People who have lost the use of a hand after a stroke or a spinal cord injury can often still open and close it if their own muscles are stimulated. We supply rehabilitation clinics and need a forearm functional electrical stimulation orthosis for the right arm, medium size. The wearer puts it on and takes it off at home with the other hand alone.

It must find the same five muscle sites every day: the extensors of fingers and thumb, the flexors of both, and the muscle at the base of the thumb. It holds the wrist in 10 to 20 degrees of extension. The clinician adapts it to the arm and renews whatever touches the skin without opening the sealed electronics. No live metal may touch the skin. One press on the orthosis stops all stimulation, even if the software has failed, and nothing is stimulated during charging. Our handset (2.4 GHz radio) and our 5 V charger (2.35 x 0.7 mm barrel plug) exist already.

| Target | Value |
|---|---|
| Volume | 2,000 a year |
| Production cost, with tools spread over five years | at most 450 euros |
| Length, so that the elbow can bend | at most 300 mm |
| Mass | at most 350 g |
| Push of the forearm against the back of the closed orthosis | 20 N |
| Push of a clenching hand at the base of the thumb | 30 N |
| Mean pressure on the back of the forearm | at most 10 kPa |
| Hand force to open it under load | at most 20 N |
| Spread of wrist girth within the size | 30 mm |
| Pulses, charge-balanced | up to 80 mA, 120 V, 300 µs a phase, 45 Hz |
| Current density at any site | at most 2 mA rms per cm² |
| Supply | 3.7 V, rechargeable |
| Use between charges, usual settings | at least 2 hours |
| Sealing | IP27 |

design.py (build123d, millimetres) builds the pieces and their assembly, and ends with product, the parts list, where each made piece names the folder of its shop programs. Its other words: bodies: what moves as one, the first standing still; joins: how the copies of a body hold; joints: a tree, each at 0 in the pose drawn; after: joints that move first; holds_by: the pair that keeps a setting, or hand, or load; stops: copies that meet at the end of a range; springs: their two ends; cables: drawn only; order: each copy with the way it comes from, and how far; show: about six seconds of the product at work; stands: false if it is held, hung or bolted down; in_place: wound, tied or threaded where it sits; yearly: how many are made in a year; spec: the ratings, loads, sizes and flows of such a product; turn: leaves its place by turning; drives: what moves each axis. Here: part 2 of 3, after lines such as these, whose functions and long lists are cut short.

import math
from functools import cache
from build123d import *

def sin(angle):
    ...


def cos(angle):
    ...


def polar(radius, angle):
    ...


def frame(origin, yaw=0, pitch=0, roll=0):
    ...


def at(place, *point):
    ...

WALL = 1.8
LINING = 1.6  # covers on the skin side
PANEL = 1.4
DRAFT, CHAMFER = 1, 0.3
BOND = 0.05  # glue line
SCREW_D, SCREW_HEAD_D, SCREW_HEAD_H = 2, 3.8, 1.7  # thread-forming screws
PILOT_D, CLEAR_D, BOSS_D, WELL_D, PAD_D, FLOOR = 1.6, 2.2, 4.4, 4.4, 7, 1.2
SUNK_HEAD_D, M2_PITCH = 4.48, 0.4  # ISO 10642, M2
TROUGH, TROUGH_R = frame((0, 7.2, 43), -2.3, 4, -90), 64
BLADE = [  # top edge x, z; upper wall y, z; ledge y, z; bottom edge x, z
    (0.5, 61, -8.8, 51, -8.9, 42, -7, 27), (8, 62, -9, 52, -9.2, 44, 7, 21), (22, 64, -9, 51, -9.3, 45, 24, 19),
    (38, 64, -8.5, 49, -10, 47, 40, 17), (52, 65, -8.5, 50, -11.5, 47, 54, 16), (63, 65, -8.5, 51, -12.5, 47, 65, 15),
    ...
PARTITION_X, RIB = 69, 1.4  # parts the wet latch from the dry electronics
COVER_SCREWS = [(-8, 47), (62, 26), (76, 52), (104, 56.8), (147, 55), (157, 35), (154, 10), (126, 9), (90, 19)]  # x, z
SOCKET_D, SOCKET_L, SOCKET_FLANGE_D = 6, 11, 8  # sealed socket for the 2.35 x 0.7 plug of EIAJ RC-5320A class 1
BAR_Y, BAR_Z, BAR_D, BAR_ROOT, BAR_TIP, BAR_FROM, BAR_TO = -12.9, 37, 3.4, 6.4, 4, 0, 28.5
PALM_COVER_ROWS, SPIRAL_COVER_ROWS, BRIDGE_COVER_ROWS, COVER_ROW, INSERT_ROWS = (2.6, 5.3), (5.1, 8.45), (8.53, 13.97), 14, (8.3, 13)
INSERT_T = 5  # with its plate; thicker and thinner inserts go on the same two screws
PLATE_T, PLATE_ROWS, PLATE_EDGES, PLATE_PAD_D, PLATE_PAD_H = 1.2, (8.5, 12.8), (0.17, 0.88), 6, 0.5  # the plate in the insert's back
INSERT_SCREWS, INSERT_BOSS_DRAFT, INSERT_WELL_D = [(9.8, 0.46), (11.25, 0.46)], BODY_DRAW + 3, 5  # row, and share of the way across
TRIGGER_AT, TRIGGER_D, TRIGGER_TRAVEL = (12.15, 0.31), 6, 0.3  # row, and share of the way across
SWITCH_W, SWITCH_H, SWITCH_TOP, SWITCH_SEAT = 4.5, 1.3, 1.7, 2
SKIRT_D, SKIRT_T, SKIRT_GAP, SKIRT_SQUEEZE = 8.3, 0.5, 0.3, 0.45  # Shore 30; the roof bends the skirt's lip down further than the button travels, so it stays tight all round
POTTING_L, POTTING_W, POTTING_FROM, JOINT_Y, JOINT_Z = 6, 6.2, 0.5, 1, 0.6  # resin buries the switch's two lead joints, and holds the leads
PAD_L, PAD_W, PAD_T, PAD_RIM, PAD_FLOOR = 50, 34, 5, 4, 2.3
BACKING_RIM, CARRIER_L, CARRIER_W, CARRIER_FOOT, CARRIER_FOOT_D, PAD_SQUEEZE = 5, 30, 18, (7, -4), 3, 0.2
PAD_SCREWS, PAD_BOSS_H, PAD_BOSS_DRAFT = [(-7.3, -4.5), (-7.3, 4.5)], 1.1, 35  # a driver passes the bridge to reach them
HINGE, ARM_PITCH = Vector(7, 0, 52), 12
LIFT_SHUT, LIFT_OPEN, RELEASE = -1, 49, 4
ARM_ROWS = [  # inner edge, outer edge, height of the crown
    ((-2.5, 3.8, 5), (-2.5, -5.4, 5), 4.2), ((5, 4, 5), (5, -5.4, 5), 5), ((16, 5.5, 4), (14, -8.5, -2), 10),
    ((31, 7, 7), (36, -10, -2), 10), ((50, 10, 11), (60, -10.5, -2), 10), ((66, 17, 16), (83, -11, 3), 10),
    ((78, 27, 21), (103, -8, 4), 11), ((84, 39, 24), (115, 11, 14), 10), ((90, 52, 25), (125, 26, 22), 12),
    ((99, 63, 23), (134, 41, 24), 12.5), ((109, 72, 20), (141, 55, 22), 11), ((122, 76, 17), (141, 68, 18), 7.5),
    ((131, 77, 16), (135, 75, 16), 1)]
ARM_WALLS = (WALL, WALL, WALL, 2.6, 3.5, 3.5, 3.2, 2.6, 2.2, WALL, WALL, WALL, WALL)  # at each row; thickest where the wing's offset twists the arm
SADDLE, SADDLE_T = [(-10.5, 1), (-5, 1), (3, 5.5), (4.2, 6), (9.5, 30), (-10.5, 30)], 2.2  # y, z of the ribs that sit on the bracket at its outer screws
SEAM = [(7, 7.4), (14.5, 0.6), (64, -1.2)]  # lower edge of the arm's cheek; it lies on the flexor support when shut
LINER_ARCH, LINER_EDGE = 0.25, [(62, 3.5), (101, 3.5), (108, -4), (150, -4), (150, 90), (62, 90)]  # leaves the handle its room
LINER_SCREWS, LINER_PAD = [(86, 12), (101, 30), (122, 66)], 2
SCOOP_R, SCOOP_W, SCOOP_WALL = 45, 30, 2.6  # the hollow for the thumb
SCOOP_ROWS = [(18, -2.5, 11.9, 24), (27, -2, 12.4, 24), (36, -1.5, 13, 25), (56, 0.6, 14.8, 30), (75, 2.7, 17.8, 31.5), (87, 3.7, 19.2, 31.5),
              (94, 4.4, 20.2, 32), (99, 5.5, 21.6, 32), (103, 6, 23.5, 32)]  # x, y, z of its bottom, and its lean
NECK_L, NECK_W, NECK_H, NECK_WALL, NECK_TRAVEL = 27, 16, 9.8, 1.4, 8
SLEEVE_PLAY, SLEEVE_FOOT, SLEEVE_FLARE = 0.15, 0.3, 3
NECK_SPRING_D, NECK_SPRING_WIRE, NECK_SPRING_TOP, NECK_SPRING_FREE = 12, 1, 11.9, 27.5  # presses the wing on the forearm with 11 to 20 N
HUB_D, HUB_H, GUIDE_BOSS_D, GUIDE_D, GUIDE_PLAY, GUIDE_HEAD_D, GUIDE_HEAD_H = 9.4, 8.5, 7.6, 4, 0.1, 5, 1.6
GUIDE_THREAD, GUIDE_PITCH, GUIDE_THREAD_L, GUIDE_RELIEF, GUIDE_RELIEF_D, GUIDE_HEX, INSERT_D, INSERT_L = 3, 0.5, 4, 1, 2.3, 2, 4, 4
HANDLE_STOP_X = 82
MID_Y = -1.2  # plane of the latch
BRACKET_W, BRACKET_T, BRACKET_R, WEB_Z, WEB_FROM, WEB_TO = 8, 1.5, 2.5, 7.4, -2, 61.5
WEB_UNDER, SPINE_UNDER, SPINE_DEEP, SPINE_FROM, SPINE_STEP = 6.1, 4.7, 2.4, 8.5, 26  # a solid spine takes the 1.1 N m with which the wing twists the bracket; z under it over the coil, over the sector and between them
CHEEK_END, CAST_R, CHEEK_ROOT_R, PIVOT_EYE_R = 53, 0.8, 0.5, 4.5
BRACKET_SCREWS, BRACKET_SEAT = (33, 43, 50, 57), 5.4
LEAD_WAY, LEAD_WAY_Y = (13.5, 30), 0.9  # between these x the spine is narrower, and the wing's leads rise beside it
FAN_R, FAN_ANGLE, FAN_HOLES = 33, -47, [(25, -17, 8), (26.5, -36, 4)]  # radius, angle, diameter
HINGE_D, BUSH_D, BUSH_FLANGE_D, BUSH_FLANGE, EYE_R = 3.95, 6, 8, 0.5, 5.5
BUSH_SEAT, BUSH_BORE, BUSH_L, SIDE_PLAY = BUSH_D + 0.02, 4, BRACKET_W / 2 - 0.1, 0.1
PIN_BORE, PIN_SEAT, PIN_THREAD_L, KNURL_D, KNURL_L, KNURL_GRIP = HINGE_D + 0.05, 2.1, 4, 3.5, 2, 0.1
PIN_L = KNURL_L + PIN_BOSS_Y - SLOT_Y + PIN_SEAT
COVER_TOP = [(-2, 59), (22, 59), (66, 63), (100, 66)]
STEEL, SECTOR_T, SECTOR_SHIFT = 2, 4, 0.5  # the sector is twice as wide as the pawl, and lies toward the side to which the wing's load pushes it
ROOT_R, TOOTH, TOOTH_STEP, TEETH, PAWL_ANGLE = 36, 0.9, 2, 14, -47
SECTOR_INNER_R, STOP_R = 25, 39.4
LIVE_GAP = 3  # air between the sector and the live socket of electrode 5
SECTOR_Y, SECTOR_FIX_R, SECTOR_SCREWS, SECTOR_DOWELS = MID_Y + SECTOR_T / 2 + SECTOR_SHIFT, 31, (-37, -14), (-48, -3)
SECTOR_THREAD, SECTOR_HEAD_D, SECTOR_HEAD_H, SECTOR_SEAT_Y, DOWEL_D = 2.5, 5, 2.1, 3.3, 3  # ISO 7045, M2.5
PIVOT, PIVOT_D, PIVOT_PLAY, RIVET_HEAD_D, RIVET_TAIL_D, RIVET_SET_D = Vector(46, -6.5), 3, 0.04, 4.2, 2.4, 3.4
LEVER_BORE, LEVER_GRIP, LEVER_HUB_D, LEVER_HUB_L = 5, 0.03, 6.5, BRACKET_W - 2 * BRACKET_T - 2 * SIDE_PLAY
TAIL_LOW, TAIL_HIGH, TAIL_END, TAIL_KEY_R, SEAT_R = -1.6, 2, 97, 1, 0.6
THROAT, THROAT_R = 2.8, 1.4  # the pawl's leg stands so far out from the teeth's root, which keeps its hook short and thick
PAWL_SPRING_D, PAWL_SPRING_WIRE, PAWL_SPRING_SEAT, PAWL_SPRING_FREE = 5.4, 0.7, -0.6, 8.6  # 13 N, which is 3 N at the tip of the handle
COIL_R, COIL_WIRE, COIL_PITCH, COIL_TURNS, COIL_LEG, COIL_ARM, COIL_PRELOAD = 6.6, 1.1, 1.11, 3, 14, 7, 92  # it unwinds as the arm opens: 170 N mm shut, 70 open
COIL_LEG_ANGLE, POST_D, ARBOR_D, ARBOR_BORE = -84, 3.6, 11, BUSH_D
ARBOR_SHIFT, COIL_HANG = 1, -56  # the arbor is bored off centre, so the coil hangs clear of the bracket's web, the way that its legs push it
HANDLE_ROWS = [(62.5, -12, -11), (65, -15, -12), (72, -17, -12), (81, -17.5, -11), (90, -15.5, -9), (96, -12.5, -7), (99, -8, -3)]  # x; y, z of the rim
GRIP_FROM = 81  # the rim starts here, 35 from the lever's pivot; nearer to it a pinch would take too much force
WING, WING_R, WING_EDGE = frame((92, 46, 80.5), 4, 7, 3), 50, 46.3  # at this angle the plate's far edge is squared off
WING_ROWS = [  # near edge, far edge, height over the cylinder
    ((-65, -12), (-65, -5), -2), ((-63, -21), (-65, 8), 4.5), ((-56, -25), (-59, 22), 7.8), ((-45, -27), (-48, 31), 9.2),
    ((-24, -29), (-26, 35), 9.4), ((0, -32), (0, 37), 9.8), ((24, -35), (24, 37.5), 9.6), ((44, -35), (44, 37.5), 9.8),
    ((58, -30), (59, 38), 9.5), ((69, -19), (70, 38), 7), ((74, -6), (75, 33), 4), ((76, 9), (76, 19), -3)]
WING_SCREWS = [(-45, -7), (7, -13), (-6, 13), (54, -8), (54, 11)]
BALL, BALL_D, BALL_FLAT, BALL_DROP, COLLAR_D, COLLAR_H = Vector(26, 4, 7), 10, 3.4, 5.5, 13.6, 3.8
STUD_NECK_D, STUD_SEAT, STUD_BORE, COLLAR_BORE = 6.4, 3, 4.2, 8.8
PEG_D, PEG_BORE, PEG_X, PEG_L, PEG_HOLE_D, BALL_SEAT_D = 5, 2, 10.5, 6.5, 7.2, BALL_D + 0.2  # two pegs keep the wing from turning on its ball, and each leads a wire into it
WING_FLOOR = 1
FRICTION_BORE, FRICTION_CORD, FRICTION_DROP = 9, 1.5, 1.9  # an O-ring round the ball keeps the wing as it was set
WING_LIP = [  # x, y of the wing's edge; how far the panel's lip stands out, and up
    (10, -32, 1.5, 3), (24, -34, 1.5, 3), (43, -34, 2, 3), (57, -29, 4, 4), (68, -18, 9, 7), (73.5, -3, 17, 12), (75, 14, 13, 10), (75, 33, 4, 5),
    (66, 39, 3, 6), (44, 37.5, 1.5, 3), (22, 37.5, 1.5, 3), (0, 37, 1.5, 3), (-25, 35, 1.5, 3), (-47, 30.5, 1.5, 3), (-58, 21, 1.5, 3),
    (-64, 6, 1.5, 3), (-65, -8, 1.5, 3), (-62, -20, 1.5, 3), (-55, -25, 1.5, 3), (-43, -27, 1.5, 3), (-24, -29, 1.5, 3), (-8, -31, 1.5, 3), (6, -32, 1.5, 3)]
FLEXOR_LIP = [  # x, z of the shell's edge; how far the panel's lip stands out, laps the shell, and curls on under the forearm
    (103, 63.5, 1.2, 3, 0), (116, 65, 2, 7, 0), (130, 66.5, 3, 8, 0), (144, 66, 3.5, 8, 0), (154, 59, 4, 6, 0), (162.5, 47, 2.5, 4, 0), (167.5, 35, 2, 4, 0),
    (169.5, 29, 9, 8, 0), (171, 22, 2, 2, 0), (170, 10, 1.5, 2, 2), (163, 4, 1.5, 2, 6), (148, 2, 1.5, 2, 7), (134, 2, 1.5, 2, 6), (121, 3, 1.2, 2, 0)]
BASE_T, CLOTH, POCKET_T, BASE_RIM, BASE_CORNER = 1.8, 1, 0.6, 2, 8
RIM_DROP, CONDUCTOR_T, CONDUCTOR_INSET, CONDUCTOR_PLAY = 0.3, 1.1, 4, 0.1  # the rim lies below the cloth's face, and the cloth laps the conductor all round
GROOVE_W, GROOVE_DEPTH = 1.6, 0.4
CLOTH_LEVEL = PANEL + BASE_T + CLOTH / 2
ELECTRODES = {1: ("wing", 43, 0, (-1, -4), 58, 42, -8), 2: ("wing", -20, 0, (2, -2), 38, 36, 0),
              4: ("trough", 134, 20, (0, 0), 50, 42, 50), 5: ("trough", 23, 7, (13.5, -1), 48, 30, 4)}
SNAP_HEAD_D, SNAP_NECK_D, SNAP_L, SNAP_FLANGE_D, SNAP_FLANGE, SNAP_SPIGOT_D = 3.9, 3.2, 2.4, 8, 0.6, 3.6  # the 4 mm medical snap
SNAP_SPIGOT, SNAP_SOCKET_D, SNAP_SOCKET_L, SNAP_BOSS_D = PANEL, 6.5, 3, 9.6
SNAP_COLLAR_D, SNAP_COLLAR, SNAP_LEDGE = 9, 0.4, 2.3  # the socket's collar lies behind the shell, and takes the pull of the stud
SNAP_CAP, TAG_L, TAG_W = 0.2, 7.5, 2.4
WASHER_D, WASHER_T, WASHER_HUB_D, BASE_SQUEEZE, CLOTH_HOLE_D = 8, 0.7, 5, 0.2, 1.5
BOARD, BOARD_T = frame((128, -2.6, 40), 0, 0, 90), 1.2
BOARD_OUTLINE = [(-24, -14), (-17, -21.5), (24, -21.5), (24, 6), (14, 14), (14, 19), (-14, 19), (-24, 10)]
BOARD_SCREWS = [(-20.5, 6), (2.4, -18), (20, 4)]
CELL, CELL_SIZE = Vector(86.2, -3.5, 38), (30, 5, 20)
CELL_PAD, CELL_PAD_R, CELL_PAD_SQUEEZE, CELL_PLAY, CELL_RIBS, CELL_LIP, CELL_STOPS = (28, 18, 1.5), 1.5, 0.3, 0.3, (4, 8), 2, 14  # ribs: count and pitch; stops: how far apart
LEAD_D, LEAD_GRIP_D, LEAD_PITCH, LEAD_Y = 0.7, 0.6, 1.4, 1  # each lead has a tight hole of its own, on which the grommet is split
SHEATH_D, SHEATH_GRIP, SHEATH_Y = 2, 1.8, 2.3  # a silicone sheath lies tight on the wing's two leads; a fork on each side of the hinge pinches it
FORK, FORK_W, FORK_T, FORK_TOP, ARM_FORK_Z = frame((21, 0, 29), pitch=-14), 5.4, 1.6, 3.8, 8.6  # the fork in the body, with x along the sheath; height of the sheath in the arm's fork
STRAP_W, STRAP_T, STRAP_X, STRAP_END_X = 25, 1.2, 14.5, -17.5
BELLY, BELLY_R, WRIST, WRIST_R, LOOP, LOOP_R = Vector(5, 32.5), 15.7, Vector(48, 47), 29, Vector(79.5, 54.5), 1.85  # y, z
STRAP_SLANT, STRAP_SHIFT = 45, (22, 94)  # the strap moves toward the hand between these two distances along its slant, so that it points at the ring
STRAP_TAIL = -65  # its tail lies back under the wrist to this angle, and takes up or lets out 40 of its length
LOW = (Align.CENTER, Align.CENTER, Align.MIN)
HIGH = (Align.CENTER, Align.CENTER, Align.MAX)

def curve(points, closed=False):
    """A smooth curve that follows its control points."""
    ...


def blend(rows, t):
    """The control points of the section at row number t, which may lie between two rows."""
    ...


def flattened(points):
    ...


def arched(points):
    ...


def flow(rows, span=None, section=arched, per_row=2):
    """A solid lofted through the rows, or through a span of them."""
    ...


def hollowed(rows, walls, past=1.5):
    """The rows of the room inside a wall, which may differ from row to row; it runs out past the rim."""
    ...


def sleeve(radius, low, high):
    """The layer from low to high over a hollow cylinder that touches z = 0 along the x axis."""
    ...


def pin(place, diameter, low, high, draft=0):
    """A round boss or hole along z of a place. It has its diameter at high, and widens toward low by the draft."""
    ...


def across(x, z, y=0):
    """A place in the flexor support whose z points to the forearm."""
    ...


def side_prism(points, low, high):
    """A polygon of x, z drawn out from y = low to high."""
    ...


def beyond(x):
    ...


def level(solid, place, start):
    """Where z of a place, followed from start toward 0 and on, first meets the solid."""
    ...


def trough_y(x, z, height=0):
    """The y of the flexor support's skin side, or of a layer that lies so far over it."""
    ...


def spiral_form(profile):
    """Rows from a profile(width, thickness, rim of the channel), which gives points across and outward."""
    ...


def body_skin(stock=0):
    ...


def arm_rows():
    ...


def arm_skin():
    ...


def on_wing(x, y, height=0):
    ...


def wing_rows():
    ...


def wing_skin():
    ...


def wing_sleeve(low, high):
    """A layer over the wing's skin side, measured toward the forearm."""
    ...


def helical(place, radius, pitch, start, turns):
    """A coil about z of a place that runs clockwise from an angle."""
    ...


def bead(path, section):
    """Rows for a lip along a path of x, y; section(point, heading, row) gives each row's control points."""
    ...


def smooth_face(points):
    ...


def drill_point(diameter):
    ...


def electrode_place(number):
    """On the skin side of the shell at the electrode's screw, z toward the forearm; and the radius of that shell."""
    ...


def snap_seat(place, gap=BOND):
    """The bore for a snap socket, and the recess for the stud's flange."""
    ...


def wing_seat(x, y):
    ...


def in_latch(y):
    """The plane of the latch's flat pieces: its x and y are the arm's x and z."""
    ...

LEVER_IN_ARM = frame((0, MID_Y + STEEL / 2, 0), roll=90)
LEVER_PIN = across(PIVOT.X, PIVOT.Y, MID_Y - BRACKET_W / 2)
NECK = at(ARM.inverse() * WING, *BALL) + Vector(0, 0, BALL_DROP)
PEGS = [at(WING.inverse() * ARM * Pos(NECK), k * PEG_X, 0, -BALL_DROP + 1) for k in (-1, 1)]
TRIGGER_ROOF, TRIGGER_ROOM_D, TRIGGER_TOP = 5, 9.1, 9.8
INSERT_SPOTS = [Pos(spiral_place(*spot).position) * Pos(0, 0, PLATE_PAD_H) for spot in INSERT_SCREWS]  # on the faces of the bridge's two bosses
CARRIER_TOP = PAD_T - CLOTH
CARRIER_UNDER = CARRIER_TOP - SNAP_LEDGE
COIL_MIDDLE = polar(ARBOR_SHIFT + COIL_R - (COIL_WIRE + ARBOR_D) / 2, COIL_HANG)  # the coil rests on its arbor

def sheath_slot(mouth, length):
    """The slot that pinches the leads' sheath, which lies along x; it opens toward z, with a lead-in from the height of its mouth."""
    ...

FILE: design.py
def make_insert_plate():  # is bonded into the foam, and screwed to the body through the bridge's cover, which it also holds up
    def profile(width, thick, rim):
        return [(width * PLATE_EDGES[edge], -BOND - depth) for edge, depth in ((0, PLATE_T), (0, 0), (1, 0), (1, PLATE_T))]
    with BuildPart() as plate:
        add(flow(spiral_form(profile), PLATE_ROWS, Wire.make_polygon))
        add([pin(spot, PLATE_PAD_D - 0.1, -PLATE_PAD_H - PLATE_T / 2, 0, DRAFT) for spot in INSERT_SPOTS])
        add([pin(spot, CLEAR_D, -3, 1) + pin(spot, SCREW_HEAD_D + 0.3, -4, -FLOOR, DRAFT) for spot in INSERT_SPOTS], mode=Mode.SUBTRACT)
    return plate.part


def make_wrist_insert():  # cushions the back of the wrist; the plate lies in a groove of its back, and the screws' heads deep in two wells
    shape = ((1, 0), (1.02, 0.4), (0.98, 1), (0.5, 1.1), (0.08, 1), (0.03, 0.4), (0.05, 0))

    def profile(width, thick, rim):
        near, far, floor = width * PLATE_EDGES[0] - 0.2, width * PLATE_EDGES[1] + 0.2, -2 * BOND - PLATE_T
        return [*((width * s, -BOND - INSERT_T * t) for s, t in shape), (near - 0.5, -BOND), (near, floor), (far, floor), (far + 0.5, -BOND)]

    def section(points):
        back = [*points[len(shape) - 1:], points[0]]
        return Wire([curve(points[:len(shape)]), *(Edge.make_line(a, b) for a, b in zip(back, back[1:]))])
    with BuildPart() as insert:
        add(flow(spiral_form(profile), INSERT_ROWS, section))
        add([pin(spot, INSERT_WELL_D, -9, 0, 2) for spot in INSERT_SPOTS], mode=Mode.SUBTRACT)
    return insert.part


def make_trigger_button():  # its skirt is drawn as moulded
    foot, web, lip = SWITCH_SEAT + SWITCH_TOP, TRIGGER_ROOF - SKIRT_GAP, TRIGGER_ROOF + SKIRT_SQUEEZE
    key, skirt = TRIGGER_D / 2, SKIRT_D / 2
    with BuildPart() as button:
        add(pin(Pos(), TRIGGER_D, foot, TRIGGER_TOP, DRAFT / 2))
        fillet(button.faces().sort_by(Axis.Z)[-1].edges(), 1)
        add(turned([(skirt, web - SKIRT_T), (skirt, lip), (skirt - 0.4, lip), (skirt - 0.6, web), (key - 0.5, web)], TRIGGER_D - 2))
    return button.part


def make_potting():  # on the switch's terminal side
    with BuildPart() as potting:
        with BuildSketch():
            with Locations((POTTING_FROM + POTTING_L / 2, 0)):
                RectangleRounded(POTTING_L, POTTING_W, 1.5)
        extrude(amount=SWITCH_H)
        fillet(potting.faces().sort_by(Axis.Z)[-1].edges(), CHAMFER)
        Box(SWITCH_W, SWITCH_W, 2 * SWITCH_H, align=LOW, mode=Mode.SUBTRACT)
        add([pin(frame((0, y, JOINT_Z), pitch=-90), LEAD_D, 0, 9) for y in (-JOINT_Y, JOINT_Y)], mode=Mode.SUBTRACT)
    return potting.part


def make_switch():
    with BuildPart() as switch:
        Box(SWITCH_W, SWITCH_W, SWITCH_H, align=LOW)
        add(pin(Pos(), 2.1, SWITCH_H - 0.4 - TRIGGER_TRAVEL, SWITCH_H), mode=Mode.SUBTRACT)
    return switch.part


def make_switch_plunger():
    with BuildPart() as plunger:
        add(pin(Pos(), 2, SWITCH_H - 0.4, SWITCH_TOP))
    return plunger.part


def make_thenar_pad():
    with BuildPart() as pad:
        for z, inset in ((0, 1.5), (1.5, 0), (3.2, 0.6), (PAD_T, 3)):
            with BuildSketch(Plane.XY.offset(z)):
                Ellipse(PAD_L / 2 - inset, PAD_W / 2 - inset)
        loft()
        for length, width, floor in ((PAD_L - 2 * BACKING_RIM, PAD_W - 2 * BACKING_RIM, CARRIER_TOP), (CARRIER_L, CARRIER_W, CARRIER_UNDER + PAD_SQUEEZE)):
            with BuildSketch(Plane.XY.offset(floor)):
                Ellipse(length / 2 + 0.1, width / 2 + 0.1)
            extrude(amount=PAD_T, mode=Mode.SUBTRACT)
        add(pin(Pos(), SNAP_COLLAR_D + 0.2, CARRIER_UNDER - SNAP_COLLAR, PAD_T), mode=Mode.SUBTRACT)  # the socket's collar bears on this ledge
        with BuildSketch():
            Circle(SNAP_SOCKET_D / 2 + 0.1)
            SlotCenterPoint((0, TAG_L / 2), (0, TAG_L - 0.4), TAG_W + 0.6)
            with Locations(*PAD_SCREWS):
                Circle(BOSS_D / 2 + 0.5)
            with Locations(CARRIER_FOOT):
                Circle(CARRIER_FOOT_D / 2 + 0.1)
        extrude(amount=PAD_T, mode=Mode.SUBTRACT)
    return pad.part


def make_pad_carrier():  # stands on the body's two bosses and on a foot, clamps the soft pad and holds the snap socket
    with BuildPart() as carrier:
        with BuildSketch(Plane.XY.offset(CARRIER_UNDER)):
            Ellipse(CARRIER_L / 2, CARRIER_W / 2)
        extrude(amount=CARRIER_TOP - CARRIER_UNDER)
        add([pin(Pos(spot), BOSS_D + 0.8, CARRIER_UNDER, PAD_BOSS_H) for spot in PAD_SCREWS])
        add(pin(Pos(CARRIER_FOOT), CARRIER_FOOT_D, CARRIER_UNDER, 0))
        add(snap_seat(Pos(0, 0, CARRIER_TOP)), mode=Mode.SUBTRACT)
        with Locations(Pos(0, 0, CARRIER_TOP)), Locations(*PAD_SCREWS):
            CounterBoreHole(CLEAR_D / 2, SCREW_HEAD_D / 2 + 0.1, CARRIER_TOP - PAD_FLOOR)
    return carrier.part


def make_thenar_backing():  # conducts, and spreads the snap's current over the whole cloth
    with BuildPart() as backing:
        with BuildSketch():
            Ellipse(PAD_L / 2 - BACKING_RIM, PAD_W / 2 - BACKING_RIM)
            Circle(SNAP_SPIGOT_D / 2, mode=Mode.SUBTRACT)
        extrude(amount=CLOTH)
    return backing.part


def make_thenar_cloth():  # covers the backing and the snap, so that no metal meets the skin
    with BuildPart() as cloth:
        with BuildSketch():
            Ellipse(PAD_L / 2 - PAD_RIM, PAD_W / 2 - PAD_RIM)
        extrude(amount=CLOTH)
    return cloth.part


# ---------------------------------------------------------------- Electronics
def make_board():
    with BuildPart() as board:
        with BuildSketch():
            Polygon(*BOARD_OUTLINE, align=None)
            with Locations(*BOARD_SCREWS):
                Circle(CLEAR_D / 2, mode=Mode.SUBTRACT)
        extrude(amount=BOARD_T)
    return board.part


def make_cell():
    with BuildPart() as cell:
        Box(*CELL_SIZE)
        fillet(cell.edges().filter_by(Axis.X), 1.5)
    return cell.part


def make_cell_pad():  # holds the cell, and lets it swell
    with BuildPart() as pad:
        with BuildSketch():
            RectangleRounded(*CELL_PAD[:2], CELL_PAD_R)
        extrude(amount=CELL_PAD[2])
    return pad.part


def make_charging_socket():
    with BuildPart() as socket:
        add(pin(Pos(), SOCKET_D, -SOCKET_L, 0) + pin(Pos(), SOCKET_FLANGE_D, 0, 0.8))
        add(pin(Pos(), 2.7, 2 - SOCKET_L, 1), mode=Mode.SUBTRACT)
        add(pin(Pos(), 0.65, 2 - SOCKET_L, -0.5))
    return socket.part


# ---------------------------------------------------------------- Wing arm
@cache
def arm_room():
    return flow(hollowed(arm_rows(), ARM_WALLS, past=3), (1.9, len(ARM_ROWS) - 1.9), per_row=3)


@cache
def liner_plate(bottom=0, top=LINING):
    """The arched layer that the liner is cut from; it is wider than the arm."""
    arch = ((-0.06, 0), (0.15, 0.5), (0.35, 1), (0.65, 1), (0.85, 0.5), (1.06, 0))
    rows = [[Vector(a) + (Vector(b) - Vector(a)) * s + Vector(0, 0, 0.4 + LINER_ARCH * crown * t) for s, t in arch] for a, b, crown in ARM_ROWS]

    def layer(points):
        low, high = [p + Vector(0, 0, bottom) for p in points], [p + Vector(0, 0, top) for p in points[::-1]]
        return Wire([curve(low), Edge.make_line(low[-1], high[0]), curve(high), Edge.make_line(high[-1], low[0])])
    return flow(rows, (3.5, len(rows) - 1.5), layer, 3)


@cache
def liner_seats():
    """The place under the head of each of the liner's screws."""
    return [Pos(x, y, round(level(liner_plate(), Pos(x, y), -20) + 0.1, 1)) for x, y in LINER_SCREWS]


def saddle(x):
    with BuildPart() as rib:
        with BuildSketch(Plane.YZ.offset(x - SADDLE_T)):
            Polygon(*SADDLE, align=None)
        extrude(amount=2 * SADDLE_T, dir=(1, 0, 0))
        with BuildSketch(Plane((x, 0, -2))):
            Rectangle(SADDLE_T, 60)
        extrude(amount=30, taper=-DRAFT, mode=Mode.INTERSECT)
    return rib.part


def arm_fork():
    """A rib from the first screw's boss to the wall, that holds the moving end of the leads' loop; the bracket closes its slot."""
    with BuildPart() as fork:
        with BuildSketch(Plane((BRACKET_SCREWS[0], MID_Y, ARM_FORK_Z - SHEATH_D))):
            Rectangle(FORK_T, 10, align=(Align.CENTER, Align.MIN))
        extrude(amount=8, taper=-DRAFT)
        add(frame((BRACKET_SCREWS[0], SHEATH_Y + CHAMFER, ARM_FORK_Z), roll=180) * sheath_slot(SHEATH_D - CHAMFER, 2 * FORK_T), mode=Mode.SUBTRACT)
    return fork.part


def bracket_room():
    with BuildPart() as room:
        with BuildSketch(Plane.YZ.offset(-10)):
            with Locations((MID_Y, WEB_Z - 10)):
                RectangleRounded(BRACKET_W + 0.2, 20, BRACKET_R)
        extrude(amount=WEB_TO + 10.5)
    return room.part


def scoop(depth=0):
    """What is dished out of the arm for the thumb."""
    rise = SCOOP_R - math.sqrt(SCOOP_R**2 - SCOOP_W**2 / 4)
    with BuildPart() as dish:
        for x, y, z, lean in SCOOP_ROWS:
            with BuildSketch(Plane((x, y, z), x_dir=(0, cos(lean), sin(lean)), z_dir=(1, 0, 0))):
                with BuildLine():
                    arc = ThreePointArc((-SCOOP_W / 2, rise - depth), (0, -depth), (SCOOP_W / 2, rise - depth))
                    Polyline(arc @ 1, (SCOOP_W / 2, 10), (-SCOOP_W / 2, 10), arc @ 0)
                make_face()
        loft()
    return dish.part


def make_wing_arm():
    stop = PIVOT.Y + (HANDLE_STOP_X + 2 - PIVOT.X) * math.tan(math.radians(RELEASE)) + (TAIL_HIGH + FLOOR - PIVOT.Y) / cos(RELEASE)
    with BuildPart() as room:
        add(arm_room())
        add(scoop(SCOOP_WALL) & beyond(WEB_TO), mode=Mode.SUBTRACT)
        add(pin(Pos(NECK), GUIDE_BOSS_D, 20, HUB_H, DRAFT), mode=Mode.SUBTRACT)
        with BuildSketch(Plane(NECK + Vector(0, 0, NECK_SPRING_TOP))):  # the neck's spring seats on these ribs
            Rectangle(NECK_SPRING_D + 0.6, RIB)
            Rectangle(RIB, NECK_SPRING_D + 0.6)
        extrude(amount=4, mode=Mode.SUBTRACT)
        add([pin(Pos(x, MID_Y), BOSS_D + 0.4, 40, WEB_Z, DRAFT) for x in BRACKET_SCREWS], mode=Mode.SUBTRACT)
        add([saddle(x) for x in BRACKET_SCREWS[-2:]], mode=Mode.SUBTRACT)
        add(arm_fork(), mode=Mode.SUBTRACT)
        add([pin(seat, BOSS_D, 25, LINER_PAD, DRAFT) for seat in liner_seats()], mode=Mode.SUBTRACT)
        add(pin(Pos(HANDLE_STOP_X, MID_Y), 4, 40, stop, DRAFT), mode=Mode.SUBTRACT)
    with BuildPart() as arm:
        add(arm_skin())
        add(scoop(), mode=Mode.SUBTRACT)
        add(room.part, mode=Mode.SUBTRACT)
        add(side_prism([(-10, SEAM[0][1]), *SEAM, (SEAM[-1][0] + 10, -6), (-10, -6)], -20, 20), mode=Mode.SUBTRACT)
        add(bracket_room(), mode=Mode.SUBTRACT)
        add([pin(Pos(x, MID_Y), PILOT_D, 0, BRACKET_SEAT + 6.1) for x in BRACKET_SCREWS], mode=Mode.SUBTRACT)
        add(pin(Pos(NECK), INSERT_D, HUB_H - 1, HUB_H + INSERT_L + 0.5), mode=Mode.SUBTRACT)
        add([pin(seat, PILOT_D, 0, 6.5) for seat in liner_seats()], mode=Mode.SUBTRACT)
    return arm.part


def neck_form(reach, low, high, flare):
    """The neck's outline, so much wider all round at z = low, and flaring up to high."""
    with BuildPart() as form:
        with BuildSketch(Plane.XY.offset(low)):
            SlotOverall(NECK_L + 2 * reach, NECK_W + 2 * reach)
        extrude(amount=high - low, taper=-flare)
    return form.part


def make_arm_liner():  # closes the arm from below, and is the sleeve round the wing's neck
    with BuildPart() as liner:
        add(liner_plate() & arm_room())
        with BuildSketch():
            Polygon(*LINER_EDGE, align=None)
        extrude(amount=50, mode=Mode.INTERSECT)
        add(Pos(NECK) * neck_form(SLEEVE_PLAY + NECK_WALL, SLEEVE_FOOT, 12, SLEEVE_FLARE) & liner_plate(-15, LINING / 2))
        add([pin(seat, BOSS_D + 1.6, 0, LINER_PAD) for seat in liner_seats()])
        add(Pos(NECK) * (neck_form(SLEEVE_PLAY, 0, 12, DRAFT / 2) + neck_form(SLEEVE_PLAY + 2 * CHAMFER, SLEEVE_FOOT - CHAMFER, 2, -45)), mode=Mode.SUBTRACT)
        add([pin(seat, CLEAR_D, -1, 6) + pin(seat, WELL_D, -4, 0) for seat in liner_seats()], mode=Mode.SUBTRACT)
    return liner.part


def make_wing_neck():  # a cup that slides on the guide screw; two walls keep the leads out of its spring
    with BuildPart() as neck:
        add(neck_form(-0.1, 0, NECK_H, DRAFT / 2))
        with BuildSketch(Plane.XY.offset(LINING)):
            SlotOverall(NECK_L - 2 * NECK_WALL - 0.2, NECK_W - 2 * NECK_WALL - 0.2)
            with GridLocations(NECK_SPRING_D + 1 + NECK_WALL, 0, 2, 1):
                Rectangle(NECK_WALL, NECK_W, mode=Mode.SUBTRACT)
        extrude(amount=NECK_H, taper=-DRAFT / 2, mode=Mode.SUBTRACT)
        add([pin(Pos(), HUB_D, 1, STUD_SEAT + LINING, DRAFT), pin(Pos(), GUIDE_BOSS_D - 0.4, 1, HUB_H, DRAFT)])
        add([pin(Pos(k * PEG_X, 0), PEG_D, 1, -PEG_L, DRAFT) for k in (-1, 1)])
        add([pin(Pos(), STUD_NECK_D + 2 * BOND, -1, STUD_SEAT), pin(Pos(), GUIDE_D, 0, NECK_H)], mode=Mode.SUBTRACT)
        add([pin(Pos(k * PEG_X, 0), PEG_BORE, LINING + 0.5, -PEG_L, DRAFT) for k in (-1, 1)], mode=Mode.SUBTRACT)
    return neck.part


def make_neck_spring():
    with BuildPart() as spring:
        Cylinder(NECK_SPRING_D / 2, NECK_SPRING_TOP - LINING, align=LOW)
        Hole(NECK_SPRING_D / 2 - NECK_SPRING_WIRE)
    return spring.part


def guide_profile():
    """Half the section of the guide screw, from its head up; the head lands in the ball stud when the neck is right out."""
    head, shank, end = (GUIDE_HEAD_D - GUIDE_PLAY) / 2, (GUIDE_D - GUIDE_PLAY) / 2, HUB_H + GUIDE_THREAD_L
    return [(head, -NECK_TRAVEL - GUIDE_HEAD_H), (head, drill_point(GUIDE_PLAY) - NECK_TRAVEL), (shank, drill_point(GUIDE_HEAD_D - 2 * shank) - NECK_TRAVEL), (shank, HUB_H),
            (GUIDE_RELIEF_D / 2, HUB_H), (GUIDE_RELIEF_D / 2, HUB_H + GUIDE_RELIEF), (GUIDE_THREAD / 2, HUB_H + GUIDE_RELIEF), (GUIDE_THREAD / 2, end - CHAMFER), (GUIDE_THREAD / 2 - CHAMFER, end)]


def make_guide_screw():
    bottom = -NECK_TRAVEL - GUIDE_HEAD_H
    with BuildPart() as screw:
        add(turned(guide_profile()))
        with BuildSketch(Plane.XY.offset(bottom)):
            RegularPolygon(GUIDE_HEX / 2, 6, major_radius=False)
        extrude(amount=GUIDE_HEX, mode=Mode.SUBTRACT)
        add(Pos(0, 0, bottom + GUIDE_HEX) * turned([(GUIDE_HEX / 2 - 0.01, 0), (GUIDE_HEX / 2 - 0.01, 1), (0.05, 1 + drill_point(GUIDE_HEX))]), mode=Mode.SUBTRACT)
    return screw.part

def cheeks(fan):
    """A side of the bracket, in x and z of the arm: an eye for each pin. On the thumb side the fan joins them; on the other the sector and the leads pass between them."""
    corner, eye = polar(FAN_R, FAN_ANGLE), PIVOT_EYE_R
    with BuildSketch() as side:
        Polygon((WEB_FROM, WEB_Z), (WEB_FROM, 0), polar(EYE_R, -48), (LEAD_WAY[0], SPINE_UNDER), (LEAD_WAY[0], WEB_Z), align=None)
        Polygon((PIVOT.X - eye, WEB_Z), PIVOT - (eye, 0), PIVOT + polar(eye, -12), (CHEEK_END, SPINE_UNDER), (CHEEK_END, WEB_Z), align=None)
        with Locations(PIVOT):
            Circle(eye)
        Circle(EYE_R)
        if fan:
            Polygon((0, WEB_Z), (0, -2), (PIVOT.X - 8, -2), PIVOT + polar(eye, -135), (PIVOT.X, WEB_Z), align=None)
            with BuildLine():
                Polyline(polar(FAN_R, 0), (0, 0), polar(EYE_R, FAN_ANGLE - 80), corner)
                RadiusArc(corner, polar(FAN_R, 0), -FAN_R)
            make_face()
    return side.faces()


def rivet_profile(play=PIVOT_PLAY):
    """Half the section of the lever's pin as it is set: sunk head, shank, a shoulder that keeps the cheeks apart, and a tail that is peened flush."""
    shank, tail, shoulder = (PIVOT_D - play) / 2, RIVET_TAIL_D / 2, BRACKET_W - BRACKET_T
    return [(RIVET_HEAD_D / 2, 0), (shank, RIVET_HEAD_D / 2 - shank), (shank, shoulder), (tail, shoulder), (tail, BRACKET_W - RIVET_SET_D / 2 + tail), (RIVET_SET_D / 2, BRACKET_W)]


def make_lever_pin():
    return turned(rivet_profile())


@cache
def bracket_casting():
    """The bracket before it is drilled: a spine and two cheeks."""
    side = MID_Y - BRACKET_W / 2
    with BuildPart() as casting:
        with BuildSketch(Plane.XZ.offset(-side)) as spine:
            Polygon((WEB_FROM, WEB_Z), (WEB_FROM, WEB_UNDER), (SPINE_FROM, WEB_UNDER), (SPINE_FROM + 1, SPINE_DEEP), (SPINE_STEP, SPINE_DEEP), (SPINE_STEP + 3, SPINE_UNDER),
                    (WEB_TO, SPINE_UNDER), (WEB_TO, WEB_Z), align=None)
            fillet(spine.vertices().filter_by(lambda corner: WEB_FROM < corner.X < WEB_TO), CAST_R)
        extrude(amount=BRACKET_W, dir=(0, 1, 0))
        for fan, y in ((True, side), (False, side + BRACKET_W - BRACKET_T)):
            for face in cheeks(fan):
                extrude(Plane.XZ.offset(-y) * face, BRACKET_T, dir=(0, 1, 0))
        between = casting.edges().filter_by_position(Axis.Y, side + BRACKET_T / 2, side + BRACKET_W - BRACKET_T / 2).filter_by(Plane.XZ)
        fillet(between.filter_by(lambda edge: edge.center().X > WEB_FROM + 0.1 and edge.center().Z > SPINE_DEEP - 0.1), CHEEK_ROOT_R)
        with BuildSketch(Plane.YZ.offset(-10)):
            with Locations((MID_Y, WEB_Z)):
                RectangleRounded(BRACKET_W, 60, BRACKET_R, align=(Align.CENTER, Align.MAX))
        extrude(amount=80, mode=Mode.INTERSECT)
        with BuildSketch(Plane.XY.offset(-2)):
            with Locations((sum(LEAD_WAY) / 2, LEAD_WAY_Y)):
                RectangleRounded(LEAD_WAY[1] - LEAD_WAY[0] + 0.4, 8, SHEATH_D, align=(Align.CENTER, Align.MIN))
        extrude(amount=12, mode=Mode.SUBTRACT)
        add([pin(Pos(x, MID_Y), SCREW_HEAD_D + 0.4, SPINE_DEEP, BRACKET_SEAT) for x in BRACKET_SCREWS[:-1]], mode=Mode.SUBTRACT)
        add(pin(Pos(BRACKET_SCREWS[-1], MID_Y), PAWL_SPRING_D + 0.2, SPINE_DEEP, BRACKET_SEAT), mode=Mode.SUBTRACT)  # the pawl's spring stands round this screw's head
    return casting.part


def make_arm_bracket():
    with BuildPart() as bracket:
        add(bracket_casting())
        add([pin(across(0, 0), BUSH_D, -9, 9), LEVER_PIN * turned(rivet_profile(0))], mode=Mode.SUBTRACT)
        add([pin(across(*tuple(polar(radius, angle))[:2]), diameter, -9, 0) for radius, angle, diameter in FAN_HOLES], mode=Mode.SUBTRACT)
        add([pin(Pos(x, MID_Y), CLEAR_D, SPINE_UNDER, 9) for x in BRACKET_SCREWS], mode=Mode.SUBTRACT)
    return bracket.part


def make_hinge_bush():
    with BuildPart() as bush:
        Cylinder(BUSH_FLANGE_D / 2, BUSH_FLANGE, align=HIGH)
        Cylinder(BUSH_SEAT / 2, BUSH_L, align=LOW)
        chamfer(bush.edges().sort_by(Axis.Z)[-1], CHAMFER)
        Hole(BUSH_BORE / 2)
    return bush.part


def make_hinge_pin():  # its knurled end is pressed into the body, and the other is tapped for the screw that draws the cover onto it
    with BuildPart() as axle:
        Cylinder(HINGE_D / 2, PIN_L - KNURL_L, align=HIGH)
        Cylinder(KNURL_D / 2, PIN_L, align=HIGH)
        chamfer([axle.edges().filter_by(GeomType.CIRCLE).sort_by(Axis.Z)[k] for k in (0, -1)], CHAMFER)
        Hole(PILOT_D / 2, PIN_THREAD_L + 1.5)
        Hole(SCREW_D / 2, PIN_THREAD_L)
    return axle.part


def make_spring_arbor():  # keeps the opening spring round its pin; the bushes are pressed into it, and hold it turned as it is set
    with BuildPart() as arbor:
        Cylinder(ARBOR_D / 2, LEVER_HUB_L)
        with Locations((-ARBOR_SHIFT, 0)):
            Hole(ARBOR_BORE / 2)
    return arbor.part


def make_lever_hub():  # is pressed into the lever, and bears on the whole length of its pin
    with BuildPart() as hub:
        Cylinder((LEVER_BORE + LEVER_GRIP) / 2, LEVER_HUB_L)
        chamfer(hub.edges().sort_by(Axis.Z)[-1], CHAMFER)
        add(pin(Pos(), LEVER_HUB_D, -LEVER_HUB_L / 2, -STEEL / 2))
        Hole(PIVOT_D / 2)
    return hub.part


def sector_outline():
    """Saw teeth for the working range, a plain land for the rest, and a tall tooth that ends the opening."""
    first = PAWL_ANGLE - TOOTH_STEP
    last = first + TOOTH_STEP * (TEETH - 1)
    stop = PAWL_ANGLE + LIFT_OPEN + 0.2
    teeth = [p for k in range(TEETH) for p in (polar(ROOT_R, first + k * TOOTH_STEP), polar(ROOT_R + TOOTH, first + k * TOOTH_STEP))]
    socket = at(in_latch(0).inverse() * electrode_place(5)[0], 0, 0, -SNAP_SOCKET_L)
    with BuildSketch() as outline:
        with BuildLine():
            Polyline(polar(SECTOR_INNER_R, first - 5), polar(ROOT_R, first - 4), *teeth)
            RadiusArc(teeth[-1], polar(ROOT_R + TOOTH, stop), -ROOT_R - TOOTH)
            Polyline(polar(ROOT_R + TOOTH, stop), polar(STOP_R, stop), polar(STOP_R, stop + 3), polar(SECTOR_INNER_R + 5, stop + 2), polar(SECTOR_INNER_R, last))
            RadiusArc(polar(SECTOR_INNER_R, last), polar(SECTOR_INNER_R, first - 5), SECTOR_INNER_R)
        make_face()
        with Locations((socket.X, socket.Y)):
            Circle(SNAP_SOCKET_D / 2 + LIVE_GAP, mode=Mode.SUBTRACT)
        for angles, diameter in ((SECTOR_SCREWS, SECTOR_THREAD), (SECTOR_DOWELS, DOWEL_D)):
            with Locations(*(polar(SECTOR_FIX_R, angle) for angle in angles)):
                Circle(diameter / 2, mode=Mode.SUBTRACT)
    return outline.face()


def make_ratchet_sector():
    with BuildPart() as sector:
        extrude(sector_outline(), SECTOR_T, dir=(0, 0, 1))
    return sector.part


def lever_outline():
    """Pawl, leg, pivot and the tail that carries the handle."""
    face, nib = PAWL_ANGLE - 0.03, BRACKET_SCREWS[-1]
    throat = polar(ROOT_R + THROAT, face)
    with BuildSketch() as outline:
        with BuildLine():
            Polyline(throat, polar(ROOT_R + 0.03, face), polar(ROOT_R + 2, face - 3.8), polar(ROOT_R + 4.2, face - 3), polar(ROOT_R + 7.7, face + 1))
            RadiusArc(polar(ROOT_R + 7.7, face + 1), PIVOT + (4.5, -2), -60)
            Polyline(PIVOT + (4.5, -2), (nib + 1, TAIL_LOW - 3.6), (nib + 6, TAIL_LOW), (TAIL_END, TAIL_LOW), (TAIL_END, TAIL_HIGH), (nib + 4.3, TAIL_HIGH), (nib + 3.3, PAWL_SPRING_SEAT),
                     (nib + 1.5, PAWL_SPRING_SEAT), (nib + 1.2, PAWL_SPRING_SEAT + 1.6), (nib - 1.2, PAWL_SPRING_SEAT + 1.6), (nib - 1.5, PAWL_SPRING_SEAT),
                     (PIVOT.X, PAWL_SPRING_SEAT), polar(STOP_R + 1.2, -11))
            RadiusArc(polar(STOP_R + 1.2, -11), throat, STOP_R - 4)
        make_face()
        for corner, radius in ((throat, THROAT_R), ((nib + 3.3, PAWL_SPRING_SEAT, 0), SEAT_R)):
            fillet(outline.vertices().sort_by_distance(corner)[0], radius)
        with Locations(PIVOT):
            Circle(LEVER_BORE / 2, mode=Mode.SUBTRACT)
        with Locations((TAIL_END - 4, TAIL_LOW)):  # the handle is moulded into this notch
            Circle(TAIL_KEY_R, mode=Mode.SUBTRACT)
    return outline.face()


def make_pawl_lever():
    with BuildPart() as lever:
        extrude(lever_outline(), STEEL, dir=(0, 0, 1))
    return lever.part


def make_release_handle():
    def section(x, y, z):
        root, reach = MID_Y - STEEL / 2 - 0.6, y - MID_Y
        rim = min(1, -reach / 13)
        shape = ((0, 0, 1.6), (0.3, 0.02, 1.4), (0.6, 0.3, 1.2), (0.85, 1, 4.8 * rim), (1, 1, 4.2 * rim), (1, 1, -0.4), (0.8, 1, -0.6), (0.55, 0.4, -1.8), (0.25, 0.03, -1.5), (0, 0, -1.5))
        return [Vector(x, root + (y - root) * u, z * v + t + (1 - rim) * (2 if t > 0 else -0.5) * (v == 1)) for u, v, t in shape]
    first = HANDLE_ROWS[0][0]
    with BuildPart() as handle:
        with Locations((first - 0.3, MID_Y, (TAIL_LOW + TAIL_HIGH) / 2)):
            Box(HANDLE_ROWS[-1][0] - first + 0.6, STEEL + 2 * FLOOR, TAIL_HIGH - TAIL_LOW + 2 * FLOOR, align=(Align.MIN, Align.CENTER, Align.CENTER))
        fillet(handle.edges().filter_by(Axis.X), 0.8)
        add(flow([section(*row) for row in HANDLE_ROWS], per_row=4) & beyond(GRIP_FROM))
        add(LEVER_IN_ARM * make_pawl_lever(), mode=Mode.SUBTRACT)
    return handle.part


PAWL_SPRING_L = BRACKET_SEAT - PAWL_SPRING_SEAT


def make_pawl_spring():
    with BuildPart() as spring:
        Cylinder(PAWL_SPRING_D / 2, PAWL_SPRING_L, align=LOW)
        Hole(PAWL_SPRING_D / 2 - PAWL_SPRING_WIRE)
    return spring.part


COIL_RISE = math.degrees(math.asin((WEB_UNDER - COIL_WIRE / 2 - COIL_R - COIL_MIDDLE.Y) / COIL_ARM))  # the upper leg's tip lies under the bracket's web
COIL_WRAP = 360 * COIL_TURNS + (COIL_LEG_ANGLE + 270) - (90 + COIL_RISE)
COIL_L = COIL_PITCH * COIL_WRAP / 360


@cache
def coil_path():
    coil = helical(Pos(), COIL_R, COIL_PITCH, COIL_LEG_ANGLE - 90, COIL_WRAP / 360)
    legs = polar(COIL_LEG, COIL_LEG_ANGLE), polar(COIL_ARM, COIL_RISE)
    return [Edge.make_line(coil @ 0 + legs[0], coil @ 0), coil, Edge.make_line(coil @ 1, coil @ 1 + legs[1])]


def make_opening_spring():
    with BuildPart() as spring:
        for edge in coil_path():
            with BuildSketch(Plane(edge @ 0, z_dir=edge % 0)):
                Circle(COIL_WIRE / 2)
            sweep(path=edge, is_frenet=edge.geom_type != GeomType.LINE)
    return spring.part


# ---------------------------------------------------------------- Extensor wing
def make_ball_stud():  # is bonded into the neck, which its spring presses on it; the guide screw goes in through it
    with BuildPart() as stud:
        Sphere(BALL_D / 2)
        split(bisect_by=Plane.XY.offset(-BALL_FLAT))
        Cylinder(STUD_NECK_D / 2, BALL_DROP + STUD_SEAT, align=LOW)
        chamfer(stud.edges().sort_by(Axis.Z)[-1], CHAMFER)
        Hole(STUD_BORE / 2)
        add(turned([(GUIDE_HEAD_D / 2, -BALL_D), (GUIDE_HEAD_D / 2, BALL_DROP), (1, BALL_DROP + drill_point(GUIDE_HEAD_D - 2))]), mode=Mode.SUBTRACT)
    return stud.part


def make_wing_cover():
    with BuildPart() as room:
        add(flow(hollowed(wing_rows(), WALL), (0.3, len(WING_ROWS) - 1.3), per_row=3))
        add([pin(Pos(x, y), BOSS_D, 15, wing_seat(x, y) + WING_FLOOR, DRAFT) for x, y in WING_SCREWS], mode=Mode.SUBTRACT)
    with BuildPart() as cover:
        add(wing_skin())
        add(room.part, mode=Mode.SUBTRACT)
        add(wing_sleeve(-LINING, 30), mode=Mode.SUBTRACT)
        add(pin(Pos(BALL), COLLAR_D, 0, COLLAR_H, DRAFT))
        with Locations(BALL):
            Sphere(BALL_SEAT_D / 2, mode=Mode.SUBTRACT)
        add([pin(Pos(BALL), COLLAR_BORE, 0, 6), pin(Pos(BALL), COLLAR_BORE, 6, COLLAR_H - 0.6, 45), *(pin(Pos(peg), PEG_HOLE_D, -5, 6) for peg in PEGS)], mode=Mode.SUBTRACT)
        add([pin(Pos(x, y, wing_seat(x, y)), PILOT_D, 0, 5.5) for x, y in WING_SCREWS], mode=Mode.SUBTRACT)
    return cover.part


def make_wing_plate():
    snaps = [WING.inverse() * electrode_place(number)[0] for number in (1, 2)]
    with BuildPart() as plate:
        add(wing_skin() & wing_sleeve(-LINING, 0))
        add([pin(Pos(x, y), PAD_D, -12, wing_seat(x, y) + WING_FLOOR + 0.6, 0.5) for x, y in WING_SCREWS])
        add([pin(place, SNAP_BOSS_D, 2, -SNAP_LEDGE, DRAFT) for place in snaps])
        add(pin(Pos(BALL), COLLAR_D + 1, -10, -0.9, DRAFT))
        add(wing_sleeve(0, 30), mode=Mode.SUBTRACT)
        with Locations(frame((0, 0, -WING_R), roll=-WING_EDGE)):
            Box(200, 10, 2 * WING_R, align=(Align.CENTER, Align.MIN, Align.MIN), mode=Mode.SUBTRACT)
        with Locations(BALL):  # lower seat of the ball and its O-ring
            Sphere(BALL_SEAT_D / 2, mode=Mode.SUBTRACT)
        add(pin(Pos(BALL), FRICTION_BORE + 2 * FRICTION_CORD - 0.2, 0.05 - FRICTION_DROP - FRICTION_CORD / 2, 0), mode=Mode.SUBTRACT)
        add(pin(Pos(BALL), BALL_D - 2.6, LINING - BALL.Z + 0.2, 0), mode=Mode.SUBTRACT)
        for x, y in WING_SCREWS:
            seat = Pos(x, y, wing_seat(x, y))
            add(pin(seat, WELL_D, -12, 0, DRAFT) + pin(seat, CLEAR_D, -1, 5) + pin(seat, BOSS_D + 0.3, WING_FLOOR, 5), mode=Mode.SUBTRACT)
        add([snap_seat(place) for place in snaps], mode=Mode.SUBTRACT)
    return plate.part


# ---------------------------------------------------------------- Fitting panels and electrodes
def make_extensor_panel():
    def section(point, way, row):
        out, up = row[2:]
        outward = Vector(way.Y, -way.X)
        return [on_wing(*tuple(point + outward * u)[:2], h) for u, h in
                ((-3, -PANEL - 0.3), (-1, -PANEL - 0.4), (1, -PANEL - 0.4), (out + 0.3, up - 3.2), (out + 0.6, up + 0.2), (out - 1, up + 0.5), (0.3 * out - 1, 2), (-3, 1.5))]
    rows = bead(WING_LIP, section)
    joint = Solid.make_loft([arched(flattened(blend(rows, row))) for row in (len(rows) - 1, 0)])  # the lip runs right round
    with BuildPart() as panel:
        extrude(Pos(0, 0, -30) * smooth_face([(0.99 * x, 0.98 * y) for x, y, *_ in WING_LIP]), 40, dir=(0, 0, 1))
        add(wing_sleeve(0, 2 * PANEL), mode=Mode.INTERSECT)
        add((flow(rows, per_row=3) + joint) - (wing_skin() - wing_sleeve(0.2, 30)))
        add(wing_sleeve(PANEL, 30), mode=Mode.SUBTRACT)  # the skin side is one smooth face, out to the lip
        add([pin(WING.inverse() * electrode_place(number)[0], SNAP_SPIGOT_D, -1, 3) for number in (1, 2)], mode=Mode.SUBTRACT)
        add(pin(Pos(*WING_SCREWS[1]), WELL_D, -9, 2), mode=Mode.SUBTRACT)
    return panel.part


def make_flexor_panel():
    def section(point, way, row):
        out, lap, curl = row[2:]
        spots = [(point + Vector(-way.Y, way.X) * u, y) for u, y in
                 ((-3, PANEL + 0.9 + curl), (0, PANEL + 1.1 + curl), (out + 0.4, PANEL + 0.6), (out + 0.4, -0.35 * lap), (min(out, 1.2), -lap - 0.6), (-1, -lap), (-3, -0.8 * lap))]
        return [Vector(p.X, trough_y(p.X, p.Y) + y, p.Y) for p, y in spots]
    keel = [(row[6], row[7] + 1.5) for row in BLADE[9::-1]]
    outline = [(-17, 40), (-27, 51), (-9, 61), *COVER_TOP[:3], *((x - 0.5, z) for x, z, *_ in FLEXOR_LIP), *keel]
    with BuildPart() as panel:
        extrude(smooth_face([(x, -5, z) for x, z in outline]), 50, dir=(0, 1, 0))
        add(TROUGH * sleeve(TROUGH_R, 0, PANEL), mode=Mode.INTERSECT)
        add(flow(bead(FLEXOR_LIP, section), per_row=3) - (body_skin() - TROUGH * sleeve(TROUGH_R, 0.2, 45)))
        add([pin(electrode_place(number)[0], SNAP_SPIGOT_D, -1, 3) for number in (4, 5)], mode=Mode.SUBTRACT)
        add([pin(across(x, z), WELL_D, 0, 20) for x, z in (COVER_SCREWS[1], (HINGE.X, HINGE.Z))], mode=Mode.SUBTRACT)
    return panel.part


def pocket_corners(length, width, reach=0):
    """The four round corner pockets of a base, seen from the forearm."""
    with BuildSketch() as corners:
        with GridLocations(length - 6, width - 6, 2, 2):
            Circle(BASE_CORNER - 0.5 + reach)
    return corners.sketch


def conductor_room(number, gap=0):
    """The conductor's outline, drawn out toward the forearm; it keeps clear of the pockets."""
    *_, middle, length, width, turn = ELECTRODES[number]
    with BuildPart() as room:
        with BuildSketch(Plane(frame(middle, turn))) as outline:
            Rectangle(length - 2 * (CONDUCTOR_INSET - gap), width - 2 * (CONDUCTOR_INSET - gap))
            add(pocket_corners(length, width, 0.4 - gap), mode=Mode.SUBTRACT)
            fillet(outline.vertices(), 0.8 + gap)
        extrude(amount=20)
    return room.part


def make_electrode_base(number):
    """An insulating tray with a bed for the conductor, a low rim, and a pocket at each corner for the cloth."""
    *_, middle, length, width, turn = ELECTRODES[number]
    radius, face = electrode_place(number)[1], PANEL + BASE_T
    plane = Plane(frame(middle, turn))
    with BuildPart() as hollow:
        with BuildSketch(plane):
            RectangleRounded(length - 2 * BASE_RIM, width - 2 * BASE_RIM, BASE_CORNER - BASE_RIM)
        extrude(amount=20)
        add(sleeve(radius, face, face + CLOTH), mode=Mode.INTERSECT)
    with BuildPart() as mouth:
        with BuildSketch(plane):
            Rectangle(length + 1, width + 1)
            add(pocket_corners(length, width), mode=Mode.SUBTRACT)
        extrude(amount=20)
        add(sleeve(radius, face + CLOTH - RIM_DROP, 20), mode=Mode.INTERSECT)
    with BuildPart() as base:
        with BuildSketch(plane):
            RectangleRounded(length, width, BASE_CORNER)
        extrude(amount=20)
        add(sleeve(radius, PANEL, face + CLOTH + POCKET_T), mode=Mode.INTERSECT)
        add(hollow.part, mode=Mode.SUBTRACT)
        add(mouth.part, mode=Mode.SUBTRACT)
        add(conductor_room(number, CONDUCTOR_PLAY) & sleeve(radius, face - CONDUCTOR_T, face + 0.3), mode=Mode.SUBTRACT)
        add(pin(Pos(), WASHER_HUB_D, 0, face), mode=Mode.SUBTRACT)
    return base.part


def make_conductor(number):
    """The conductive face of a base, wholly under the cloth, with grooves that spread the water."""
    *_, middle, length, width, turn = ELECTRODES[number]
    radius, face = electrode_place(number)[1], PANEL + BASE_T
    with BuildPart() as grooves:
        with BuildSketch(Plane(frame(middle, turn))):
            SlotOverall(length - 2 * CONDUCTOR_INSET - 4, GROOVE_W)
            with GridLocations(0, width / 2 - 2, 1, 2):
                SlotOverall(width / 2 - 9, GROOVE_W, rotation=90)
        extrude(amount=20)
        add(sleeve(radius, face - GROOVE_DEPTH, face + 0.3), mode=Mode.INTERSECT)
    with BuildPart() as conductor:
        add(conductor_room(number))
        add(sleeve(radius, face - CONDUCTOR_T, face), mode=Mode.INTERSECT)
        add(grooves.part, mode=Mode.SUBTRACT)
        add([pin(Pos(), WASHER_HUB_D, 0, face), pin(Pos(), WASHER_D + 0.1, face - WASHER_T + BASE_SQUEEZE, face + 0.8)], mode=Mode.SUBTRACT)
    return conductor.part


def make_contact_washer():  # its hub seats the screw hard on the stud, and its flange feeds the conductor and clamps it on the base
    with BuildPart() as washer:
        Cylinder(WASHER_D / 2, WASHER_T, align=HIGH)
        Cylinder(WASHER_HUB_D / 2, BASE_T, align=HIGH)
        CounterSinkHole(CLEAR_D / 2, SUNK_HEAD_D / 2, counter_sink_angle=90)
    return washer.part


def cloth_corners(number):
    """The cloth's outline in the plane that touches it at the screw; its cut corners go under the pockets."""
    *_, middle, length, width, turn = ELECTRODES[number]
    x, y, cut = length / 2 - BASE_RIM - 0.6, width / 2 - BASE_RIM - 0.8, 3.6
    quarter = [(x, y - cut), (x - cut, y)]
    half = quarter + [(-a, b) for a, b in quarter[::-1]]
    corners = [at(frame(middle, turn), a, b) for a, b in half + [(-a, -b) for a, b in half]]
    radius = electrode_place(number)[1] - CLOTH_LEVEL
    return [Vector(p.X, radius * math.tan(math.asin(p.Y / radius))) for p in corners]


def cloth_holes(number):
    """Two holes on the cloth's long axis: x, and the angle round the forearm."""
    *_, middle, length, _, turn = ELECTRODES[number]
    share = 8 if number == 5 else 4  # keeps both holes clear of the contact washer, whichever way round the cloth goes in
    spots = [at(frame(middle, turn), k * length / share, 0) for k in (-1, 1)]
    return [(p.X, math.degrees(math.asin(p.Y / (electrode_place(number)[1] - CLOTH_LEVEL)))) for p in spots]


def make_cloth(number):
    radius = electrode_place(number)[1]
    with BuildPart() as cloth:
        for z in (0, radius / 2):  # its edges point to the axis of the forearm
            with BuildSketch(Plane.XY.offset(z)):
                Polygon(*((p.X, p.Y * (radius - z) / (radius - CLOTH_LEVEL)) for p in cloth_corners(number)), align=None)
        loft(ruled=True)
        add(sleeve(radius, CLOTH_LEVEL - CLOTH / 2, CLOTH_LEVEL + CLOTH / 2), mode=Mode.INTERSECT)
        add([pin(frame((x, 0, radius), roll=angle), CLOTH_HOLE_D, -radius, 0) for x, angle in cloth_holes(number)], mode=Mode.SUBTRACT)
    return cloth.part


def stud_profile(top):
    """Half the section of a snap stud, from its tip up to the top of its flange and on."""
    tip, head, neck = -SNAP_FLANGE - SNAP_L, SNAP_HEAD_D / 2, SNAP_NECK_D / 2
    return [(head - 0.4, tip), (head, tip + 0.6), (head, tip + 1.1), (neck, tip + 1.5), (neck, -SNAP_FLANGE), (SNAP_FLANGE_D / 2, -SNAP_FLANGE),
            (SNAP_FLANGE_D / 2, 0), (SNAP_SPIGOT_D / 2, 0), (SNAP_SPIGOT_D / 2, top)]


def turned(profile, bore=0):
    with BuildPart() as part:
        with BuildSketch(Plane.XZ):
            Polygon((bore / 2, profile[0][1]), *profile, (bore / 2, profile[-1][1]), align=None)
        revolve(axis=Axis.Z)
    return part.part


def make_snap_stud():  # clicks the panel into the shell and carries the electrode's current
    return turned(stud_profile(SNAP_SPIGOT), SCREW_D)


def make_cloth_snap():  # is set through the backing alone, and the cloth is sewn on over its cap
    return turned(stud_profile(CLOTH) + [(SNAP_FLANGE_D / 2, CLOTH), (SNAP_FLANGE_D / 2 - SNAP_CAP, CLOTH + SNAP_CAP)])


def make_snap_socket():
    top = -SNAP_FLANGE - 0.1
    with BuildPart() as socket:
        add(pin(Pos(), SNAP_SOCKET_D, top - SNAP_SOCKET_L, top) + pin(Pos(), SNAP_COLLAR_D, -SNAP_LEDGE - SNAP_COLLAR, -SNAP_LEDGE))
        with BuildSketch(Plane.XY.offset(-SNAP_LEDGE)):  # solder tag
            SlotCenterPoint((TAG_L / 2, 0), (TAG_L - TAG_W / 2, 0), TAG_W)
            with Locations((TAG_L - TAG_W / 2, 0)):
                Circle(0.5, mode=Mode.SUBTRACT)
        extrude(amount=-SNAP_COLLAR)
        add(turned([(r + 0.03, z - 0.3 * (k == 0)) for k, (r, z) in enumerate(stud_profile(0)[:5])]), mode=Mode.SUBTRACT)
    return socket.part


# ---------------------------------------------------------------- Wrist strap
STRAP_ROUNDS = [  # what the strap's middle line runs round, in y and z; a negative radius turns it clockwise
    (WRIST + polar(WRIST_R + STRAP_T + 0.03, STRAP_TAIL), 0), (WRIST, -WRIST_R - STRAP_T - 0.01), (BELLY, -BELLY_R - STRAP_T - 0.01),
    *((Vector(BAR_Y, BAR_Z + k * (BAR_ROOT - BAR_D) / 2), -(BAR_D + STRAP_T) / 2) for k in (-1, 1)), (BELLY, BELLY_R),
    (WRIST, WRIST_R), (LOOP, -LOOP_R), (WRIST + polar(WRIST_R + STRAP_T + 0.05, -6), 0)]


@cache
def strap_runs():
    """The straight runs between the rounds: from, to and heading."""
    runs = []
    for (a, ra), (b, rb) in zip(STRAP_ROUNDS, STRAP_ROUNDS[1:]):
        angle = math.degrees(math.atan2((b - a).Y, (b - a).X) - math.asin((rb - ra) / (b - a).length))
        runs.append((a + polar(ra, angle - 90), b + polar(rb, angle - 90), angle))
    return runs


def strap_x(y, z):
    """The middle of the strap's width at a point of its run."""
    share = (y * cos(STRAP_SLANT) + z * sin(STRAP_SLANT) - STRAP_SHIFT[0]) / (STRAP_SHIFT[1] - STRAP_SHIFT[0])
    return STRAP_X + (STRAP_END_X - STRAP_X) * min(max(share, 0), 1)


def strap_width(width):
    spots = [(strap_x(*tuple(p := polar(q, STRAP_SLANT))[:2]), p) for q in (-30, *STRAP_SHIFT, 130)]
    corners = [Vector(x + k * width / 2, p.X, p.Y) for k in (1, -1) for x, p in spots[::k]]
    way = Vector(0, -sin(STRAP_SLANT), cos(STRAP_SLANT))
    return Solid.extrude(Face(Wire.make_polygon([c - way * 50 for c in corners])), way * 120)


def make_strap():
    runs = strap_runs()
    with BuildPart() as strap:
        with BuildSketch(Plane.YZ.offset(-40)):
            with BuildLine():
                for side in (-STRAP_T / 2, STRAP_T / 2):
                    edges = [(a + polar(side, angle + 90), b + polar(side, angle + 90), polar(1, angle)) for a, b, angle in runs]
                    for (a, b, way), following in zip(edges, edges[1:] + [None]):
                        Line(a, b)
                        if following:
                            TangentArc(b, following[0], tangent=way)
                for point, angle in ((runs[0][0], runs[0][2]), (runs[-1][1], runs[-1][2])):
                    Line(point + polar(STRAP_T / 2, angle + 90), point - polar(STRAP_T / 2, angle + 90))
            make_face()
        extrude(amount=80)
        add(strap_width(STRAP_W), mode=Mode.INTERSECT)
    return strap.part
